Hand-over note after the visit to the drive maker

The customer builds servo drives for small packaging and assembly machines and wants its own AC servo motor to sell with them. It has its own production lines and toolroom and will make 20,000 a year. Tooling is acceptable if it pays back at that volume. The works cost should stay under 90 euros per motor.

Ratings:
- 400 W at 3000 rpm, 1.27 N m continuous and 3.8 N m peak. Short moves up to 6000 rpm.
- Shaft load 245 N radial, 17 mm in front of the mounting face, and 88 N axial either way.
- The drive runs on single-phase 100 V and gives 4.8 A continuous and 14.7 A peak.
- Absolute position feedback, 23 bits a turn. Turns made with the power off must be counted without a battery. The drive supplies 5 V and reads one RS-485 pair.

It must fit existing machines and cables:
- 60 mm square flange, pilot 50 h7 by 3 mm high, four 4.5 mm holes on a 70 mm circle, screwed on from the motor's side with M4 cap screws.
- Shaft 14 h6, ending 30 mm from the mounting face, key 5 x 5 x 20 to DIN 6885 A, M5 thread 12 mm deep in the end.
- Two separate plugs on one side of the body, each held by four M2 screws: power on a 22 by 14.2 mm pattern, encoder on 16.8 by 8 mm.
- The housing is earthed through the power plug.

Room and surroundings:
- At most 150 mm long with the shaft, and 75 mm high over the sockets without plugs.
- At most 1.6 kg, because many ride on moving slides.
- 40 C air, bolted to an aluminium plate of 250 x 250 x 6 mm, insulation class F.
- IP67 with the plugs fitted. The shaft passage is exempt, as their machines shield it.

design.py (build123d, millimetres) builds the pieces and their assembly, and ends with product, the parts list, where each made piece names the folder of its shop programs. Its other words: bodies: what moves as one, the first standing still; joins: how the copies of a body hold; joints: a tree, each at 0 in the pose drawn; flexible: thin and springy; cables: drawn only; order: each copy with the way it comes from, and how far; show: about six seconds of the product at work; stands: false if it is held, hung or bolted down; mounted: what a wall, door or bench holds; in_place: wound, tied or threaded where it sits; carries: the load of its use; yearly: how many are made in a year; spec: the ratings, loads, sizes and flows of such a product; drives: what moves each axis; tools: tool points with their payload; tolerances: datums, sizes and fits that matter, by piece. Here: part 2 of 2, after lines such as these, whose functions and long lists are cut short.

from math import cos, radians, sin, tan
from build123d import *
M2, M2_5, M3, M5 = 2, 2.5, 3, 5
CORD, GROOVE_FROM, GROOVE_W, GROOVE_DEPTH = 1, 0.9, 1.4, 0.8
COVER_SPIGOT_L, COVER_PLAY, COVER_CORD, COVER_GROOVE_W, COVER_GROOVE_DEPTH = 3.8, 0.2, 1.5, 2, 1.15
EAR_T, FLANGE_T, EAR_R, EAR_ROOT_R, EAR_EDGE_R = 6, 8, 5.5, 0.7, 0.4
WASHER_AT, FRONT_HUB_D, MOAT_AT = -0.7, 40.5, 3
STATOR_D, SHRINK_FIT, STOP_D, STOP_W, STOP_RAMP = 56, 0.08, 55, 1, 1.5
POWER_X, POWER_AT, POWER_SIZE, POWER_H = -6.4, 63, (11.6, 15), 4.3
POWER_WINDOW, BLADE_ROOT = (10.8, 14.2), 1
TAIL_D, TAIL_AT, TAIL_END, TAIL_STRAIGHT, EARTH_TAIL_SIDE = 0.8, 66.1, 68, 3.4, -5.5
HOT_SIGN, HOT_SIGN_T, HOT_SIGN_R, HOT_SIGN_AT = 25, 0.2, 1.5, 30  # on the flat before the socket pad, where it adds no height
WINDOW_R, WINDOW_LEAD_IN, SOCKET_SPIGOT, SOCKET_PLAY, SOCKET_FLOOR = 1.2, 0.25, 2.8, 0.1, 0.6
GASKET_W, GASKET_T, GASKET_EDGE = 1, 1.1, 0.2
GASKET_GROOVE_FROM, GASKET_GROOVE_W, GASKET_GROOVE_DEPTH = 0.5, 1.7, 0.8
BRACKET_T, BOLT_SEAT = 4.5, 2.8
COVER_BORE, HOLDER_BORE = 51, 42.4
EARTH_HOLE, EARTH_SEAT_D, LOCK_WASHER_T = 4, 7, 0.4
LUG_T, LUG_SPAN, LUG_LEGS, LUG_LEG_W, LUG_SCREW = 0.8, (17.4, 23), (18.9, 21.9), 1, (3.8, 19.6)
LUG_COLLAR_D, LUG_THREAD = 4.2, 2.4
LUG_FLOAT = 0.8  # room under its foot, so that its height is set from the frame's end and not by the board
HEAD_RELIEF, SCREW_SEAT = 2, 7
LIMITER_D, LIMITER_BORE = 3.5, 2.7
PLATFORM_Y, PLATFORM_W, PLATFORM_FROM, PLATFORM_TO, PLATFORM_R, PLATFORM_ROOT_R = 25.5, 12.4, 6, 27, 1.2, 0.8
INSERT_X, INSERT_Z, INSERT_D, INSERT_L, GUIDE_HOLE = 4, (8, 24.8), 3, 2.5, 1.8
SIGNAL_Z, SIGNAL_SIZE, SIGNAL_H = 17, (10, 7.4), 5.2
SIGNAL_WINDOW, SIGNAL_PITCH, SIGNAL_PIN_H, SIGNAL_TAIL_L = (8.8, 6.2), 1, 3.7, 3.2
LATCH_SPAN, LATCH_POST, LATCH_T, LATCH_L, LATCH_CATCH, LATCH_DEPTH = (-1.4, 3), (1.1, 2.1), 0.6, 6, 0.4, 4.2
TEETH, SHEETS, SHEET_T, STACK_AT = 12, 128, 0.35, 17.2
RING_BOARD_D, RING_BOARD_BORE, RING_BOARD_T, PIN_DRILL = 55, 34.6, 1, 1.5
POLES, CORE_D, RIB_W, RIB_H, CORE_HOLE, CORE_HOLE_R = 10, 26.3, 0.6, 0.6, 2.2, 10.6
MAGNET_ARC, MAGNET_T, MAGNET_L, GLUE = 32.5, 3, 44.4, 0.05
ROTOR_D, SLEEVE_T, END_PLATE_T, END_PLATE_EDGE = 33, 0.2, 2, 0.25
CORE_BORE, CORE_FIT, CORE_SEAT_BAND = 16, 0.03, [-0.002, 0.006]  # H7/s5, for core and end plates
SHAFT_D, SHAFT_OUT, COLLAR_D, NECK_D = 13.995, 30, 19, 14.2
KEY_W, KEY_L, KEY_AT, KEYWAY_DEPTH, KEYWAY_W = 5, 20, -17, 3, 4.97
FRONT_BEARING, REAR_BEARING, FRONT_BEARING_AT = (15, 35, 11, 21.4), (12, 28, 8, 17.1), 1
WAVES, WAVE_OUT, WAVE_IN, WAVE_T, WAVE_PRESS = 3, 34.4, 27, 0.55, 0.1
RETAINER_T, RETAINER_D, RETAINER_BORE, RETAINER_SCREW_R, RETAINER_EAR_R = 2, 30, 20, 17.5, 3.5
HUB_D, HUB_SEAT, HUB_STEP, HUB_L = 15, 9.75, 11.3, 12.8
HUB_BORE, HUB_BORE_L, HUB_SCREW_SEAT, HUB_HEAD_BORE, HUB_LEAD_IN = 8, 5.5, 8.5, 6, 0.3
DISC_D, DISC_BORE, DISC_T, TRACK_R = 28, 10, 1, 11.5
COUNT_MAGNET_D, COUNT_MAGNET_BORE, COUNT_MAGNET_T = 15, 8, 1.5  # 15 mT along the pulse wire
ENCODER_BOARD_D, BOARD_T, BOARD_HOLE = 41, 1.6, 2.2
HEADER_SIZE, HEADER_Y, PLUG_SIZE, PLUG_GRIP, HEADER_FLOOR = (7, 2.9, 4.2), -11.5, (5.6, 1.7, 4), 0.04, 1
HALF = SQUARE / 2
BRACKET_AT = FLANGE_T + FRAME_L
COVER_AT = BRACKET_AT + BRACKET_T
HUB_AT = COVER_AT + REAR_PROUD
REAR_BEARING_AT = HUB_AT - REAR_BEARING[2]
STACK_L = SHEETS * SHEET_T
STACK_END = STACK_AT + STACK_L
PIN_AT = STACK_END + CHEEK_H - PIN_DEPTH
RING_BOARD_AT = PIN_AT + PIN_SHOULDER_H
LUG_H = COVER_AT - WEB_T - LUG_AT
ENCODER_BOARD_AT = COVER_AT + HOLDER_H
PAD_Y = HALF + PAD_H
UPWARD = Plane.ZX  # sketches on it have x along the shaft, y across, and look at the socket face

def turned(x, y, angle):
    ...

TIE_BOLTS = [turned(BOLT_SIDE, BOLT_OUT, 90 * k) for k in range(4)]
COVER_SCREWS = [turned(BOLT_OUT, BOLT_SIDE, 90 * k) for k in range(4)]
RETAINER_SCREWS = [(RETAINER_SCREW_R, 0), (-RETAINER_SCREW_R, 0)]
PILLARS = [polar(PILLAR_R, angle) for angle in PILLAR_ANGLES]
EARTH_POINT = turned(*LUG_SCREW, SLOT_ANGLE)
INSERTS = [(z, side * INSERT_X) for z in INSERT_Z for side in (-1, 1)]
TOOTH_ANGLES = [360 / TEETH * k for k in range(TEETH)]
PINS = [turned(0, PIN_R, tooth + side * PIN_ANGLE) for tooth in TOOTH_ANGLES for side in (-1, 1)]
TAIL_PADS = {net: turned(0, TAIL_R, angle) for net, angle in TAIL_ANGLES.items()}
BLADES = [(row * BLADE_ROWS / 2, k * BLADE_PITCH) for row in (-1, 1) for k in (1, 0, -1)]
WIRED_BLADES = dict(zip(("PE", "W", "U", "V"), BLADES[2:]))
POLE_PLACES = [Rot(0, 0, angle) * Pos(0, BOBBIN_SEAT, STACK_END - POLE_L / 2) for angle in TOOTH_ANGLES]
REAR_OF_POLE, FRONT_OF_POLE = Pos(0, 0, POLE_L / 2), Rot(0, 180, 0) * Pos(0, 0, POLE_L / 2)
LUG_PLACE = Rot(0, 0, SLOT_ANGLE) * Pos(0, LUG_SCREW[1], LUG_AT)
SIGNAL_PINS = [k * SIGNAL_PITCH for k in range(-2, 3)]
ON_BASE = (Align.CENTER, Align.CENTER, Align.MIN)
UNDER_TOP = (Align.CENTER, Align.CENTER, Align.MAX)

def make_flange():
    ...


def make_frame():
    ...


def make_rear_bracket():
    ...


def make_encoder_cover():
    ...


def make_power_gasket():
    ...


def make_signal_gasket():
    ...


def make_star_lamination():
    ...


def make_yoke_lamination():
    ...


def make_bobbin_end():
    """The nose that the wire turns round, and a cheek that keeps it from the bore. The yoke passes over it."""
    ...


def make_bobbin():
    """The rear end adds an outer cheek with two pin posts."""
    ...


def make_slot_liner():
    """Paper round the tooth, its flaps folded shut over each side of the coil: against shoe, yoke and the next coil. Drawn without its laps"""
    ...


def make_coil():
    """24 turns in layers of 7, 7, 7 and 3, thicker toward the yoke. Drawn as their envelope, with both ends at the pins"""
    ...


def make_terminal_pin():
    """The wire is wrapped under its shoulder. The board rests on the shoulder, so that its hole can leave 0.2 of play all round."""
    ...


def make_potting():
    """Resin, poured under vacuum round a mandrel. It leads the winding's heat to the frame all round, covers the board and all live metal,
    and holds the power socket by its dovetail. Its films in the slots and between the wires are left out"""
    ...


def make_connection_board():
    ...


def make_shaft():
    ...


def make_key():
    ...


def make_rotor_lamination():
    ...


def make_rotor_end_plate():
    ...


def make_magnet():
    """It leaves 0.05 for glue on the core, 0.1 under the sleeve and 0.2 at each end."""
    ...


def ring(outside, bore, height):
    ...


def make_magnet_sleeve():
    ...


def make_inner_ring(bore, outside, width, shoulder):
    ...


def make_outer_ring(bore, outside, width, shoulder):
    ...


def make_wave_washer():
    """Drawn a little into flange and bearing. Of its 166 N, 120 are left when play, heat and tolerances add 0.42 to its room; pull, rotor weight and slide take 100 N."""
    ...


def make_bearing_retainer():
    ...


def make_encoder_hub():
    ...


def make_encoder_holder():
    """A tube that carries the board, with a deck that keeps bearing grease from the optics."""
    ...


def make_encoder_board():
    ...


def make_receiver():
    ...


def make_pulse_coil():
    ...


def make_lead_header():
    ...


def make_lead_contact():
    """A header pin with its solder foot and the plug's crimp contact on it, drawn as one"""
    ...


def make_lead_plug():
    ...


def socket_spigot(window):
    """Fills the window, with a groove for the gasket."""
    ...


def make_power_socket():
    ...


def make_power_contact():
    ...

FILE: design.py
def power_tail(net):
    """A blade's stiff solder tail. It comes down behind the coils and turns to the rear, to stand like the coils' pins."""
    (row, across), (x, y), leg = WIRED_BLADES[net], TAIL_PADS[net], TAIL_AT - POWER_AT
    route = [(leg, across, -BLADE_ROOT)]
    if row < 0:  # the earth passes the rear row inside the spigot
        z = -BLADE_ROOT - TAIL_D
        route = [(row, across, -BLADE_ROOT), (row, across, z), (row, EARTH_TAIL_SIDE, z), (leg, EARTH_TAIL_SIDE, z)]
    route += [(leg, route[-1][1], -TAIL_STRAIGHT), *[(station - POWER_AT, x - POWER_X, y - PAD_Y) for station in (TAIL_AT, TAIL_END)]]
    with BuildPart() as tail:
        with BuildLine():
            FilletPolyline(*route, radius=0.75 * TAIL_D)
        with BuildSketch(Plane(route[0], z_dir=(0, 0, -1))):
            Circle(TAIL_D / 2)
        sweep()
        chamfer(tail.faces().sort_by(Axis.X)[-1].edges(), 0.2)
    return tail.part


def make_u_tail():
    return power_tail("U")


def make_v_tail():
    return power_tail("V")


def make_w_tail():
    return power_tail("W")


def make_earth_tail():
    return power_tail("PE")


def socket_latch():
    """A stiff post, from whose foot a sprung arm rises and catches under the cover's wall."""
    (inside, outside), tip, root = LATCH_POST, SIGNAL_WINDOW[1] / 2 + LATCH_CATCH, -LATCH_DEPTH - LATCH_L
    heel = outside + LATCH_T / 2
    with BuildPart() as latch:
        with BuildSketch(Plane.YZ.offset(LATCH_SPAN[0])):
            Polygon((inside, -SOCKET_SPIGOT), (inside, root - 1), (outside, root - 1), (heel + LATCH_T, root), (tip, -LATCH_DEPTH),
                    (tip - LATCH_T, -LATCH_DEPTH), (heel, root), (outside, root), (outside, -SOCKET_SPIGOT), align=None)
        extrude(amount=LATCH_SPAN[1] - LATCH_SPAN[0])
    return latch.part


def make_signal_socket():
    length, width = SIGNAL_SIZE
    with BuildPart() as socket:
        add(socket_latch())
        mirror(about=Plane.XZ)
        add(socket_spigot(SIGNAL_WINDOW))
        with BuildSketch():
            RectangleRounded(length, width, 0.4)
        extrude(amount=SIGNAL_H)
        # The mouth is keyed by two cut corners and a notch in its rim.
        with BuildSketch(Plane.XY.offset(SIGNAL_H)) as mouth:
            Rectangle(length - 1.4, width - 2)
            fillet(mouth.vertices().group_by(Axis.X)[-1], 0.6)
            chamfer(mouth.vertices().group_by(Axis.X)[0], 0.8)
            with Locations((-1.6, 1 - width / 2)):
                Rectangle(0.8, 0.8)
        extrude(amount=SOCKET_FLOOR - SIGNAL_H, mode=Mode.SUBTRACT)
        # A sunk panel on each side, with three latch windows at its foot
        with GridLocations(0, width, 1, 2):
            with Locations((0, 0, 2.2)):
                Box(6.4, 0.6, 2, align=ON_BASE, mode=Mode.SUBTRACT)
            with Locations(*[(2.2 * k, 0, 0.3) for k in (-1, 0, 1)]):
                Box(1.7, 1, 1.4, align=ON_BASE, mode=Mode.SUBTRACT)
        with Locations(*[(x, 0) for x in SIGNAL_PINS]):
            add(make_signal_contact(), mode=Mode.SUBTRACT)
    return socket.part


def make_signal_contact():
    with BuildPart() as contact:
        with Locations((0, 0, -SIGNAL_TAIL_L)):
            Box(0.4, 0.6, SIGNAL_TAIL_L + SIGNAL_PIN_H, align=ON_BASE)
        with Locations((0, 0, -SOCKET_SPIGOT / 2)):  # barb
            Box(0.4, 1.4, 0.6)
    return contact.part


# Standard parts

def make_screw(d, length, head_d, head_h, crown, key=0.0, knurls=0):
    """A hexagon socket if key is given, else a cross recess."""
    with BuildPart() as screw:
        Cylinder(head_d / 2, head_h, align=ON_BASE)
        fillet(screw.edges().sort_by(Axis.Z)[-1], crown)
        if knurls:
            with PolarLocations(head_d / 2, knurls):
                Box(0.2, 0.2, 2 * head_h, rotation=(0, 0, 45), mode=Mode.SUBTRACT)
        Cylinder(d / 2, length, align=UNDER_TOP)
        chamfer(screw.edges().sort_by(Axis.Z)[0], 0.12 * d)
        with BuildSketch(Plane.XY.offset(head_h)):
            if key:
                RegularPolygon(key / 2, 6, major_radius=False)
            else:
                Rectangle(d, d / 5)
                Rectangle(d / 5, d)
        extrude(amount=-0.55 * head_h, mode=Mode.SUBTRACT)
    return screw.part


def make_insert():
    with BuildPart() as insert:
        Cylinder(INSERT_D / 2, INSERT_L, align=UNDER_TOP)
        Hole(M2 / 2)
    return insert.part


def make_o_ring(bore, cord):
    with BuildPart() as o_ring:
        Torus(bore / 2 - cord / 2, cord / 2)
    return o_ring.part


def make_earth_lug():
    """An angle with two solder legs and a threaded collar. Z = 0 is its foot."""
    (near, far), (reach, middle) = LUG_SPAN, LUG_SCREW
    with BuildPart() as lug:
        with BuildSketch(Plane.XZ.offset(middle - near)) as angle:
            with Locations((-LUG_T / 2, 0)):
                Rectangle(reach + LUG_COLLAR_D / 2 + LUG_T, LUG_H, align=Align.MIN)
            with Locations((LUG_T / 2, 0)):
                Rectangle(2 * reach, LUG_H - LUG_T, align=Align.MIN, mode=Mode.SUBTRACT)
            fillet(angle.vertices().sort_by_distance((0, LUG_H, 0))[0], 1.5 * LUG_T)
            fillet(angle.vertices().sort_by_distance((LUG_T / 2, LUG_H - LUG_T, 0))[0], LUG_T / 2)
        extrude(amount=near - far)
        with Locations(*[(0, r - middle) for r in LUG_LEGS]):
            Box(LUG_T, LUG_LEG_W, LUG_FLOAT + RING_BOARD_T + 0.5, align=UNDER_TOP)
        with Locations((reach, 0, LUG_H)):
            Cylinder(LUG_COLLAR_D / 2, LUG_THREAD, align=UNDER_TOP)
            Hole(M3 / 2, LUG_THREAD)
    return lug.part


def make_lock_washer():
    with BuildPart() as washer:
        with BuildSketch():
            Circle(3)
            Circle(1.6, mode=Mode.SUBTRACT)
            with PolarLocations(3, 9):
                Rectangle(1.2, 0.6, mode=Mode.SUBTRACT)
        extrude(amount=LOCK_WASHER_T)
    return washer.part


def make_hot_sign():
    """The warning triangle for a hot surface."""
    with BuildPart() as sign:
        with BuildSketch() as outline:
            RegularPolygon(HOT_SIGN / 3 ** 0.5, 3)
            fillet(outline.vertices(), HOT_SIGN_R)
        extrude(amount=HOT_SIGN_T)
    return sign.part


AXIS = Plane((0, 0, HALF), x_dir=(0, 1, 0), z_dir=(1, 0, 0)).location


def at(station, x=0.0, y=0.0):
    return AXIS * Pos(x, y, station)


def on_top(station, x, y):
    return at(station, x, y) * UPWARD.location


def world(x, y, station):
    return [station, x, HALF + y]


if __name__ == "__main__":
    star, yoke, rotor_sheet = make_star_lamination(), make_yoke_lamination(), make_rotor_lamination()
    bobbin, bobbin_end, liner, coil, pin = make_bobbin(), make_bobbin_end(), make_slot_liner(), make_coil(), make_terminal_pin()
    magnet, end_plate = make_magnet(), make_rotor_end_plate()
    blade, signal_pin, lead_pin, insert = make_power_contact(), make_signal_contact(), make_lead_contact(), make_insert()
    tie_bolt = make_screw(M3, 75, 5.5, 3, 0.3, key=2.5, knurls=30)
    cover_screw = make_screw(M2_5, 12, 5, 2.1, 1.1)
    retainer_screw = make_screw(M2_5, 6, 4.7, 1.4, 1.15, key=1.5)
    board_screw = make_screw(M2, 18, 4, 1.6, 0.9)
    limiter, frame_ring = ring(LIMITER_D, LIMITER_BORE, SCREW_SEAT), make_o_ring(STATOR_D, CORD)
    sheets = [STACK_AT + SHEET_T * k for k in range(SHEETS)]
    teeth = [at(0) * place for place in POLE_PLACES]
    pins = [at(PIN_AT, *place) * Rot(0, 0, TOOTH_ANGLES[k // 2]) for k, place in enumerate(PINS)]
    poles = [at(STACK_AT + (STACK_L - MAGNET_L) / 2) * Rot(0, 0, 360 / POLES * (k + 0.5) - MAGNET_ARC / 2) for k in range(POLES)]
    groove = GROOVE_FROM + GROOVE_W / 2
    power, signal = on_top(POWER_AT, POWER_X, PAD_Y), on_top(COVER_AT + SIGNAL_Z, 0, PLATFORM_Y)
    gasket = Pos(0, 0, -GASKET_GROOVE_FROM - (GASKET_GROOVE_W + GASKET_T) / 2)
    board_top = ENCODER_BOARD_AT + BOARD_T
    assembly = Compound(children=[
        at(0) * make_flange(),  # Flange-1
        at(FLANGE_T) * make_frame(),  # Frame-1
        at(BRACKET_AT) * make_rear_bracket(),  # Rear bracket-1
        at(COVER_AT) * make_encoder_cover(),  # Encoder cover-1
        *[at(BRACKET_AT + BOLT_SEAT, *place) * tie_bolt for place in TIE_BOLTS],  # Tie bolt
        *[at(COVER_AT + SCREW_SEAT, *place) * cover_screw for place in COVER_SCREWS],  # Cover screw
        *[at(COVER_AT, *place) * limiter for place in COVER_SCREWS],  # Screw sleeve
        *[at(z) * frame_ring for z in (FLANGE_T + groove, BRACKET_AT - groove)],  # Frame O-ring
        at(COVER_AT + GROOVE_FROM + COVER_GROOVE_W / 2) * make_o_ring(COVER_BORE, COVER_CORD),  # Cover O-ring-1
        *[at(z) * star for z in sheets],  # Star lamination
        *[at(z) * yoke for z in sheets],  # Yoke lamination
        *[place * REAR_OF_POLE * bobbin for place in teeth],  # Bobbin
        *[place * FRONT_OF_POLE * bobbin_end for place in teeth],  # Bobbin end
        *[place * liner for place in teeth],  # Slot liner
        *[place * coil for place in teeth],  # Coil
        *[place * pin for place in pins],  # Terminal pin
        at(0) * make_potting(),  # Potting-1
        at(RING_BOARD_AT) * make_connection_board(),  # Connection board-1
        power * gasket * make_power_gasket(),  # Power gasket-1
        power * make_power_socket(),  # Power socket-1
        *[power * Pos(*place) * blade for place in BLADES],  # Power contact
        power * make_u_tail(),  # U tail-1
        power * make_v_tail(),  # V tail-1
        power * make_w_tail(),  # W tail-1
        power * make_earth_tail(),  # Earth tail-1
        at(0) * LUG_PLACE * make_earth_lug(),  # Earth lug-1
        at(COVER_AT, *EARTH_POINT) * make_lock_washer(),  # Toothed washer-1
        at(COVER_AT + LOCK_WASHER_T, *EARTH_POINT) * make_screw(M3, 8, 5.6, 2.4, 1.3),  # Earth screw-1
        at(0) * make_shaft(),  # Shaft-1
        on_top(KEY_AT, 0, SHAFT_D / 2 - KEYWAY_DEPTH) * make_key(),  # Key-1
        *[at(z) * rotor_sheet for z in sheets],  # Rotor lamination
        *[at(z) * end_plate for z in (STACK_AT - END_PLATE_T, STACK_END)],  # Rotor end plate
        *[place * magnet for place in poles],  # Magnet
        at(STACK_AT - END_PLATE_T) * make_magnet_sleeve(),  # Magnet sleeve-1
        at(WASHER_AT - WAVE_PRESS) * make_wave_washer(),  # Wave washer-1
        at(FRONT_BEARING_AT) * make_inner_ring(*FRONT_BEARING),  # Front bearing inner-1
        at(FRONT_BEARING_AT) * make_outer_ring(*FRONT_BEARING),  # Front bearing outer-1
        at(REAR_BEARING_AT) * make_inner_ring(*REAR_BEARING),  # Rear bearing inner-1
        at(REAR_BEARING_AT) * make_outer_ring(*REAR_BEARING),  # Rear bearing outer-1
        at(HUB_AT) * make_bearing_retainer(),  # Bearing retainer-1
        *[at(HUB_AT + RETAINER_T, *place) * retainer_screw for place in RETAINER_SCREWS],  # Retainer screw
        at(COVER_AT) * make_encoder_holder(),  # Encoder holder-1
        at(HUB_AT) * make_encoder_hub(),  # Encoder hub-1
        at(HUB_AT + HUB_SCREW_SEAT) * make_screw(M3, 10, 5.5, 3, 0.3, key=2.5),  # Hub screw-1
        at(HUB_AT + HUB_SEAT + GLUE) * ring(DISC_D, DISC_BORE, DISC_T),  # Code disc-1
        at(HUB_AT + HUB_STEP) * ring(COUNT_MAGNET_D, COUNT_MAGNET_BORE, COUNT_MAGNET_T),  # Count magnet-1
        at(ENCODER_BOARD_AT) * make_encoder_board(),  # Encoder board-1
        *[at(board_top, *place) * board_screw for place in PILLARS],  # Board screw
        at(ENCODER_BOARD_AT, 0, TRACK_R) * make_receiver(),  # Receiver-1
        at(board_top) * make_pulse_coil(),  # Pulse coil-1
        at(board_top, 0, HEADER_Y) * make_lead_header(),  # Lead header-1
        *[at(board_top, x, HEADER_Y) * lead_pin for x in SIGNAL_PINS],  # Lead contact
        at(board_top + HEADER_FLOOR, 0, HEADER_Y) * make_lead_plug(),  # Lead plug-1
        signal * gasket * make_signal_gasket(),  # Signal gasket-1
        signal * make_signal_socket(),  # Signal socket-1
        *[signal * Pos(x, 0) * signal_pin for x in SIGNAL_PINS],  # Signal contact
        *[on_top(COVER_AT + z, x, PLATFORM_Y) * insert for z, x in INSERTS],  # Insert
        on_top(HOT_SIGN_AT, 0, HALF) * make_hot_sign(),  # Hot sign-1
    ])

STEEL_SHEET = "electrical steel M270-35A"  # bought coated with bonding varnish
POWER_SOCKET = "motor power socket, 6 blades, 4 right-angle solder tails, 250 V 15 A, IP67"
SIGNAL_SOCKET = "snap-in encoder socket, 5 pins, inlet for the 5 V supply and RS-485, 1 A, IP67"
LEAD_HEADER = "keyed board connector, 5 pins, 1.0 pitch, 1 A"


def copies(name, count):
    return [f"{name}-{k}" for k in range(1, count + 1)]


def stacked(name):
    return [{"put": [sheet], "from": REAR, "travel": 2} for sheet in copies(name, SHEETS)]


def radial(angle):
    x, y = turned(0, 1, angle)
    return [0, x, y]


def wire(d, colour, *points):
    """A lead through points (x, y, station), each with its direction."""
    return {"d": d, "finish": f"{colour} plastic", "through": [["stator", world(*p), [way[2], way[0], way[1]]] for p, way in points]}


REAR, FRONT, UP = [1, 0, 0], [-1, 0, 0], [0, 0, 1]
STARS, YOKES, CORES = (copies(f"{name} lamination", SHEETS) for name in ("Star", "Yoke", "Rotor"))
BOBBINS, COILS, PIN_COPIES, MAGNETS = copies("Bobbin", TEETH), copies("Coil", TEETH), copies("Terminal pin", 2 * TEETH), copies("Magnet", POLES)
END_PLATES, BOBBIN_ENDS, LINERS = copies("Rotor end plate", 2), copies("Bobbin end", TEETH), copies("Slot liner", TEETH)
TAILS = ["U tail-1", "V tail-1", "W tail-1", "Earth tail-1"]
PLUG_TOP = ENCODER_BOARD_AT + BOARD_T + HEADER_FLOOR + PLUG_SIZE[2]

# Power: the drive (100 V single phase, 141 V link) feeds U, V and W with 4.8 A, 14.7 A at peak, through the rear row of blades, their
# 0.5 mm2 tails and the connection board to four coils a phase in star: 0.37 ohm, 1.33 N m and 3.95 N m with hot magnets.
# At 400 W it loses 50 W; on a 250 x 250 x 6 aluminium plate the frame rises by 58 K and the class F winding by 66 K.
# The mains fuse, overload trip, safe torque off and dynamic braking are in the drive.
# Earth: one front blade, its tail, the board's earth track and the lug, which its own screw draws against the rear bracket.
# Encoder: the drive's 5 V, 0.15 A, its ground, one RS-485 pair and the shield run from the encoder socket to the keyed plug on the
# encoder board, whose regulator gives 3.3 V to the logic and the read head. Its electronics are 125 C grades.
SIGNAL_LEADS = [wire(0.6, colour, ((0, PLATFORM_Y - SIGNAL_TAIL_L, COVER_AT + SIGNAL_Z + x), (0, -1, 0.3)),
                     ((0, 14, COVER_AT + SIGNAL_Z + x + 2), (0, -1, 0.2)),  # down between the socket's latches
                     ((x - 12, 3, PLUG_TOP + 2), (0, -1, 0)), ((x - 5, HEADER_Y + 7, PLUG_TOP + 2.6), (1, -0.4, 0)),  # slack, to plug in with the cover off
                     ((x, HEADER_Y + 2.6, PLUG_TOP + 2.6), (0, -1, 0)), ((x, HEADER_Y, PLUG_TOP), (0, 0, -1)))
                for colour, x in zip(("red", "black", "blue", "yellow", "grey"), SIGNAL_PINS)]

product = {
    "name": "AC servo motor, 400 W, 60 mm flange",
    "yearly": 20000,
    "pieces": {
        "Flange": {"folder": "flange", "material": "aluminium A380", "finish": "aluminium"},
        "Frame": {"folder": "frame", "material": "aluminium A380", "finish": "black paint"},
        "Rear bracket": {"folder": "rear_bracket", "material": "aluminium A380", "finish": "aluminium"},
        "Encoder cover": {"folder": "encoder_cover", "material": "PBT-GF30 V0", "finish": "black plastic"},
        "Star lamination": {"folder": "star_lamination", "material": STEEL_SHEET, "finish": "steel"},
        "Yoke lamination": {"folder": "yoke_lamination", "material": STEEL_SHEET, "finish": "steel"},
        "Rotor lamination": {"folder": "rotor_lamination", "material": STEEL_SHEET, "finish": "steel"},
        "Bobbin": {"folder": "bobbin", "material": "PPS-GF40", "finish": "#d8c9a3 plastic"},
        "Bobbin end": {"folder": "bobbin_end", "material": "PPS-GF40", "finish": "#d8c9a3 plastic"},
        "Connection board": {"folder": "connection_board", "material": "FR4", "finish": "green plastic"},
        "Shaft": {"folder": "shaft", "material": "steel C45", "finish": "steel"},
        "Rotor end plate": {"folder": "rotor_end_plate", "material": "stainless steel 304", "finish": "stainless steel"},
        "Magnet sleeve": {"folder": "magnet_sleeve", "material": "stainless steel 304", "finish": "stainless steel"},
        "Bearing retainer": {"folder": "bearing_retainer", "material": "structural steel S355", "finish": "zinc steel"},
        "Encoder hub": {"folder": "encoder_hub", "material": "brass C360", "finish": "brass"},
        "Encoder holder": {"folder": "encoder_holder", "material": "PPS-GF40", "finish": "#d8c9a3 plastic"},
        "Encoder board": {"folder": "encoder_board", "material": "FR4", "finish": "green plastic"},
        "Power gasket": {"folder": "power_gasket", "material": "rubber FKM", "finish": "black rubber"},
        "Signal gasket": {"folder": "signal_gasket", "material": "rubber FKM", "finish": "black rubber"},
        "Coil": {"bought": "self-bonding enamelled copper wire 0.8, class F, 24 turns of motor winding", "material": "copper", "finish": "copper", "grams": 12.3},
        "Slot liner": {"bought": "aramid insulating paper 0.13, class H, 3 kV", "material": "aramid paper", "finish": "#efe6c8 plastic", "grams": 0.2, "flexible": True},
        "Terminal pin": {"bought": "square terminal pin 0.75 x 5.5 with a swaged shoulder, tinned", "material": "phosphor bronze", "finish": "tin"},
        "Potting": {"bought": "epoxy potting resin, class F, heat conducting", "material": "epoxy", "finish": "#5a4632 plastic", "grams": 40},  # 17 g of it soak the coils
        "Magnet": {"bought": "arc magnet NdFeB N48SH, R16.2 x R13.2 x 44.4", "material": "NdFeB", "finish": "nickel", "grams": 8.3},
        "Key": {"bought": "parallel key DIN 6885 A 5x5x20", "material": "steel C45", "finish": "steel"},
        # Both bearings are sealed on both sides, of play C3 and greased for 150 C; their names give only the size
        "Front bearing inner": {"bought": "BEARING 6202"},
        "Front bearing outer": {"bought": "BEARING 6202"},
        "Rear bearing inner": {"bought": "BEARING 6001"},
        "Rear bearing outer": {"bought": "BEARING 6001"},
        "Wave washer": {"bought": "wave washer of flat wire 34.4 x 27 x 0.55, three waves, 3.2 free, 166 N at 1.7", "material": "spring steel", "finish": "blackened steel", "flexible": True},
        "Frame O-ring": {"bought": "ORING 54x1", "material": "rubber FKM"},
        "Cover O-ring": {"bought": "ORING 48x1.5", "material": "rubber FKM"},
        "Tie bolt": {"bought": "ISO4762 M3x75 with locking patch", "finish": "steel"},  # 0.7 N m
        "Cover screw": {"bought": "ISO7045 M2.5x12 with locking patch", "finish": "blackened steel"},  # 0.25 N m
        "Screw sleeve": {"bought": "knurled compression limiter 3.5 x 2.7 x 7", "material": "brass C360", "finish": "brass"},
        "Retainer screw": {"bought": "ISO7380 M2.5x6 with locking patch"},  # 0.2 N m: the pair clamp the ring with 800 N
        "Hub screw": {"bought": "ISO4762 M3x10 with locking patch"},  # 1 N m
        "Board screw": {"bought": "ISO7045 M2x18 with locking patch"},  # 0.1 N m
        "Earth screw": {"bought": "ISO7045 M3x8"},  # 0.5 N m
        "Toothed washer": {"bought": "toothed lock washer DIN 6797 A 3.2, captive on its screw", "material": "spring steel", "finish": "zinc steel"},
        "Earth lug": {"bought": "solder-in screw terminal M3, angled, 20 A, tinned", "material": "brass C260", "finish": "tin",
                      "threads": [{"male": False, "d": M3, "pitch": 0.5, "from": [LUG_SCREW[0], 0, LUG_H], "to": [LUG_SCREW[0], 0, LUG_H - LUG_THREAD]}]},
        "Insert": {"bought": "INSERT M2x2.5", "finish": "brass"},
        "Power socket": {"bought": POWER_SOCKET, "material": "PBT-GF30 V0", "finish": "black plastic"},
        "Power contact": {"bought": POWER_SOCKET, "material": "brass C260", "finish": "gold"},
        **{tail[:-2]: {"bought": POWER_SOCKET, "material": "brass C260", "finish": "tin"} for tail in TAILS},
        "Signal socket": {"bought": SIGNAL_SOCKET, "material": "PBT-GF30 V0", "finish": "black plastic"},
        "Signal contact": {"bought": SIGNAL_SOCKET, "material": "phosphor bronze", "finish": "gold"},
        "Code disc": {"bought": "glass code disc 28 x 10 x 1, reflective chrome tracks for 23 bits", "material": "glass", "finish": "clear", "grams": 1.3},
        "Count magnet": {"bought": "ring magnet NdFeB N35SH 15 x 8 x 1.5, magnetised across", "material": "NdFeB", "finish": "nickel", "grams": 1.4},
        "Receiver": {"bought": "reflective read head: LED, photodiode array and interpolator, 3.3 V 35 mA, 125 C", "finish": "black plastic", "grams": 0.1},
        "Pulse coil": {"bought": "Wiegand pulse wire sensor, surface mount, 125 C", "finish": "copper", "grams": 0.8},
        "Lead header": {"bought": LEAD_HEADER, "material": "PPS-GF40", "finish": "white plastic"},  # it goes through reflow
        "Lead contact": {"bought": LEAD_HEADER, "material": "phosphor bronze", "finish": "tin"},
        "Lead plug": {"bought": "keyed crimp plug with friction lock, 5 pins, 1.0 pitch, 1 A", "material": "PBT-GF30", "finish": "white plastic"},
        "Hot sign": {"bought": "self-adhesive sign ISO 7010 W017, hot surface, side 25, laminated polyester for 150 C", "finish": "yellow plastic", "grams": 0.1},
    },
    "bodies": {
        "stator": ["Flange-1", "Frame-1"],
        "rotor": ["Shaft-1", "Key-1", *CORES, *END_PLATES, *MAGNETS, "Magnet sleeve-1", "Front bearing inner-1", "Rear bearing inner-1",
                  "Encoder hub-1", "Hub screw-1", "Code disc-1", "Count magnet-1"],
    },
    "joins": [
        # The sheets are stacked in the die, whose heated choke sets their varnish.
        *[[a, b, "glue"] for stack in (STARS, YOKES, CORES) for a, b in zip(stack, stack[1:])],
        *[[star, yoke, "press"] for star, yoke in zip(STARS, YOKES)],  # the yoke is shrunk on at 150 C
        *[[yoke, "Frame-1", "press"] for yoke in YOKES],  # the frame is shrunk on at 200 C
        *[[sheet, "Shaft-1", "press"] for sheet in (*CORES, *END_PLATES)],  # pressed on warm, at 150 C
        *[[coil, liner, "linked"] for coil, liner in zip(COILS, LINERS)],
        *[[piece, "Potting-1", "glue"] for piece in (*COILS, *LINERS, *BOBBINS, *BOBBIN_ENDS, "Frame-1", "Connection board-1", "Power socket-1")],
        *[[pin, BOBBINS[k // 2], "press"] for k, pin in enumerate(PIN_COPIES)],  # by its corners; solder and resin then lock it
        *[[pin, COILS[k // 2], "solder"] for k, pin in enumerate(PIN_COPIES)],
        *[[piece, "Connection board-1", "solder"] for piece in (*PIN_COPIES, *TAILS, "Earth lug-1")],
        *[[piece, "Magnet sleeve-1", "glue"] for piece in (*MAGNETS, *END_PLATES)],  # the glue at the magnets and end plates is epoxy for 150 C
        *[[plate, sheet, "glue"] for plate, sheet in zip(END_PLATES, (CORES[0], CORES[-1]))],
        *[[piece, "Shaft-1", "press"] for piece in ("Key-1", "Front bearing inner-1", "Rear bearing inner-1")],
        ["Rear bearing outer-1", "Rear bracket-1", "press"],
        *[[piece, "Encoder cover-1", "press"] for piece in (*copies("Insert", 4), *copies("Screw sleeve", 4))],  # knurled and heat set
        # Brass grows more than glass: an elastic UV acrylate (modulus 10 MPa, 125 C) with 0.05 spacer beads, under the disc's face only
        *[[piece, "Encoder hub-1", "glue"] for piece in ("Code disc-1", "Count magnet-1")],
        *[[piece, "Encoder board-1", "solder"] for piece in ("Receiver-1", "Pulse coil-1", "Lead header-1", *copies("Lead contact", 5))],
        ["Lead plug-1", "Lead header-1", "press"],
        ["Signal socket-1", "Encoder cover-1", "snap"],
        ["Hot sign-1", "Frame-1", "glue"],
    ],
    "tolerances": {"Shaft": {"features": [{"at": [(CORE_BORE + CORE_FIT) / 2, 0, STACK_AT + STACK_L / 2], "size": CORE_SEAT_BAND}]}},
    "joints": [{"name": "shaft", "type": "hinge", "on": "stator", "moves": "rotor", "at": world(0, 0, 0), "axis": FRONT}],
    "drives": [{"joint": "shaft", "by": [STARS[SHEETS // 2], "Magnet-1"], "rated": 1.27, "peak": 3.8, "speed": 6000 * 6, "brake": False}],
    "tools": [{"on": "Shaft-1", "at": world(0, 0, KEY_AT), "payload_kg": 25}],
    "cables": SIGNAL_LEADS,
    "order": [
        {"put": ["Frame-1"]},
        {"group": "wound core", "steps": [
            *stacked("Star lamination"),
            *[step for k, angle in enumerate(TOOTH_ANGLES) for step in (
                {"group": f"pole {k + 1}", "steps": [  # on the winder's arbor
                    {"put": [BOBBINS[k]]}, {"put": PIN_COPIES[2 * k:2 * k + 2], "from": REAR, "travel": 5},
                    {"put": [LINERS[k]], "in_place": "wound"}, {"put": [BOBBIN_ENDS[k]], "from": radial(angle + 180), "travel": 10},
                    {"put": [COILS[k]], "in_place": "wound"}]},
                {"put": [f"@pole {k + 1}"], "from": radial(angle), "travel": 10})],
            {"group": "yoke", "steps": stacked("Yoke lamination")},
            {"put": ["@yoke"], "from": FRONT, "travel": 50},
        ]},
        {"put": ["@wound core"], "from": FRONT, "travel": 65},
        # The socket's tails and the coils' pins all stand to the rear; the board drops over them and is soldered in the open.
        {"group": "power socket", "steps": [{"put": ["Power socket-1", *copies("Power contact", 6), *TAILS]},
                                            {"put": ["Power gasket-1"], "in_place": "opened"}]},
        {"put": ["@power socket"], "from": UP, "travel": 12},
        {"put": ["Connection board-1"], "from": REAR, "travel": 10},
        # While it is soldered, a gauge on the frame's end holds the lug 0.15 short of the bracket; its screw later draws it up.
        {"put": ["Earth lug-1"], "from": REAR, "travel": 10},
        {"put": ["Potting-1"], "in_place": "poured"},
        {"group": "rotor", "steps": [
            {"put": ["Shaft-1"]},
            {"put": [END_PLATES[0]], "from": REAR, "travel": 70},
            {"group": "rotor core", "steps": stacked("Rotor lamination")},
            {"put": ["@rotor core"], "from": REAR, "travel": 70},
            {"put": MAGNETS, "from": REAR, "travel": 50},
            {"put": [END_PLATES[1]], "from": REAR, "travel": 25},
            {"put": ["Magnet sleeve-1"], "from": REAR, "travel": 70},
            {"put": ["Front bearing inner-1", "Front bearing outer-1"], "from": FRONT, "travel": 45},  # pressed by its inner ring, with the bare shaft on an anvil
        ]},
        {"group": "bracket", "steps": [
            {"put": ["Rear bracket-1"]},
            {"put": ["Frame O-ring-2"], "from": FRONT, "travel": 8},
            {"put": ["Rear bearing inner-1", "Rear bearing outer-1"], "from": REAR, "travel": 15},  # pressed by its outer ring
            {"put": ["Bearing retainer-1"], "from": REAR, "travel": 8},
            {"put": copies("Retainer screw", 2), "from": REAR, "travel": 10},
        ]},
        {"put": ["@bracket"], "from": REAR, "travel": 20},
        # The rotor goes in between centres, and stays between them until the flange is on. Its journal is pressed into the
        # rear bearing, whose inner ring stands on a tube anvil that reaches through the retainer, so the balls take no load.
        {"put": ["@rotor"], "from": FRONT, "travel": 110},
        {"group": "flange", "steps": [{"put": ["Flange-1"]}, {"put": ["Frame O-ring-1"], "from": REAR, "travel": 8},
                                      {"put": ["Wave washer-1"], "from": REAR, "travel": 15}]},
        {"put": ["@flange"], "from": FRONT, "travel": 45},
        {"put": copies("Tie bolt", 4), "from": REAR, "travel": 80},
        {"group": "earth screw", "steps": [{"put": ["Earth screw-1"]}, {"put": ["Toothed washer-1"], "from": FRONT, "travel": 9}]},
        {"put": ["@earth screw"], "from": REAR, "travel": 14},
        {"put": ["Encoder holder-1"], "from": REAR, "travel": 8},
        {"put": ["Encoder hub-1"], "from": REAR, "travel": 15},
        {"put": ["Hub screw-1"], "from": REAR, "travel": 16},
        {"put": ["Code disc-1"], "from": REAR, "travel": 5},  # a camera centres its track on the turning shaft within 0.003, then the glue is set
        {"put": ["Count magnet-1"], "from": REAR, "travel": 4},
        {"group": "board", "steps": [{"put": ["Encoder board-1"]}, {"put": ["Receiver-1"], "from": FRONT, "travel": 4},
                                     {"put": ["Pulse coil-1"], "from": REAR, "travel": 4},
                                     {"put": ["Lead header-1", *copies("Lead contact", 5)], "from": REAR, "travel": 4}]},
        {"put": ["@board"], "from": REAR, "travel": 5},
        {"put": copies("Board screw", 3), "from": REAR, "travel": 22},  # then the zero and a map of the remaining angle error are stored
        {"put": ["Cover O-ring-1"], "from": REAR, "travel": 22},
        {"put": ["Lead plug-1"], "from": REAR, "travel": 5},  # it hangs on the finished cover's leads
        {"group": "cover", "steps": [
            {"put": ["Encoder cover-1"]},
            {"put": copies("Insert", 4), "from": UP, "travel": 9},
            {"put": copies("Screw sleeve", 4), "from": REAR, "travel": 9},
            {"group": "signal socket", "steps": [{"put": ["Signal socket-1", *copies("Signal contact", 5)]},
                                                 {"put": ["Signal gasket-1"], "in_place": "opened"}]},
            {"put": ["@signal socket"], "from": UP, "travel": 16},
        ]},
        {"put": ["@cover"], "from": REAR, "travel": 25},
        {"put": copies("Cover screw", 4), "from": REAR, "travel": 35},
        {"put": ["Key-1"], "from": UP, "travel": 6},
        {"put": ["Hot sign-1"], "from": UP, "travel": 6},
    ],
    "show": [{"move": {"shaft": 90}, "seconds": 0.7}, {"move": {"shaft": 180}, "seconds": 0.7},
             {"move": {"shaft": 1080}, "seconds": 2.6, "steady": True}, {"move": {"shaft": 0}, "seconds": 2}],
    "carries": [{"on": ["Shaft-1"], "newtons": 245}, {"on": ["Shaft-1"], "newtons": 88, "way": REAR}],
    "stands": False,
    "mounted": ["Flange-1"],
    # IP67 holds with both plugs fitted and leaves out the shaft passage, which has no oil seal
    "spec": {"size": [135.5, 60, 66], "grams": 1400, "volts": 100, "watts": 400, "ip": 67, "mates": [["Flange-1", "PCD 70"], ["Shaft-1", "M5"]],
             "loads": [{"joint": "shaft", "newton_metres": 3.8}, {"on": "Shaft-1", "newtons": 245, "way": [0, 0, -1], "at": world(0, 0, KEY_AT)}]},
}
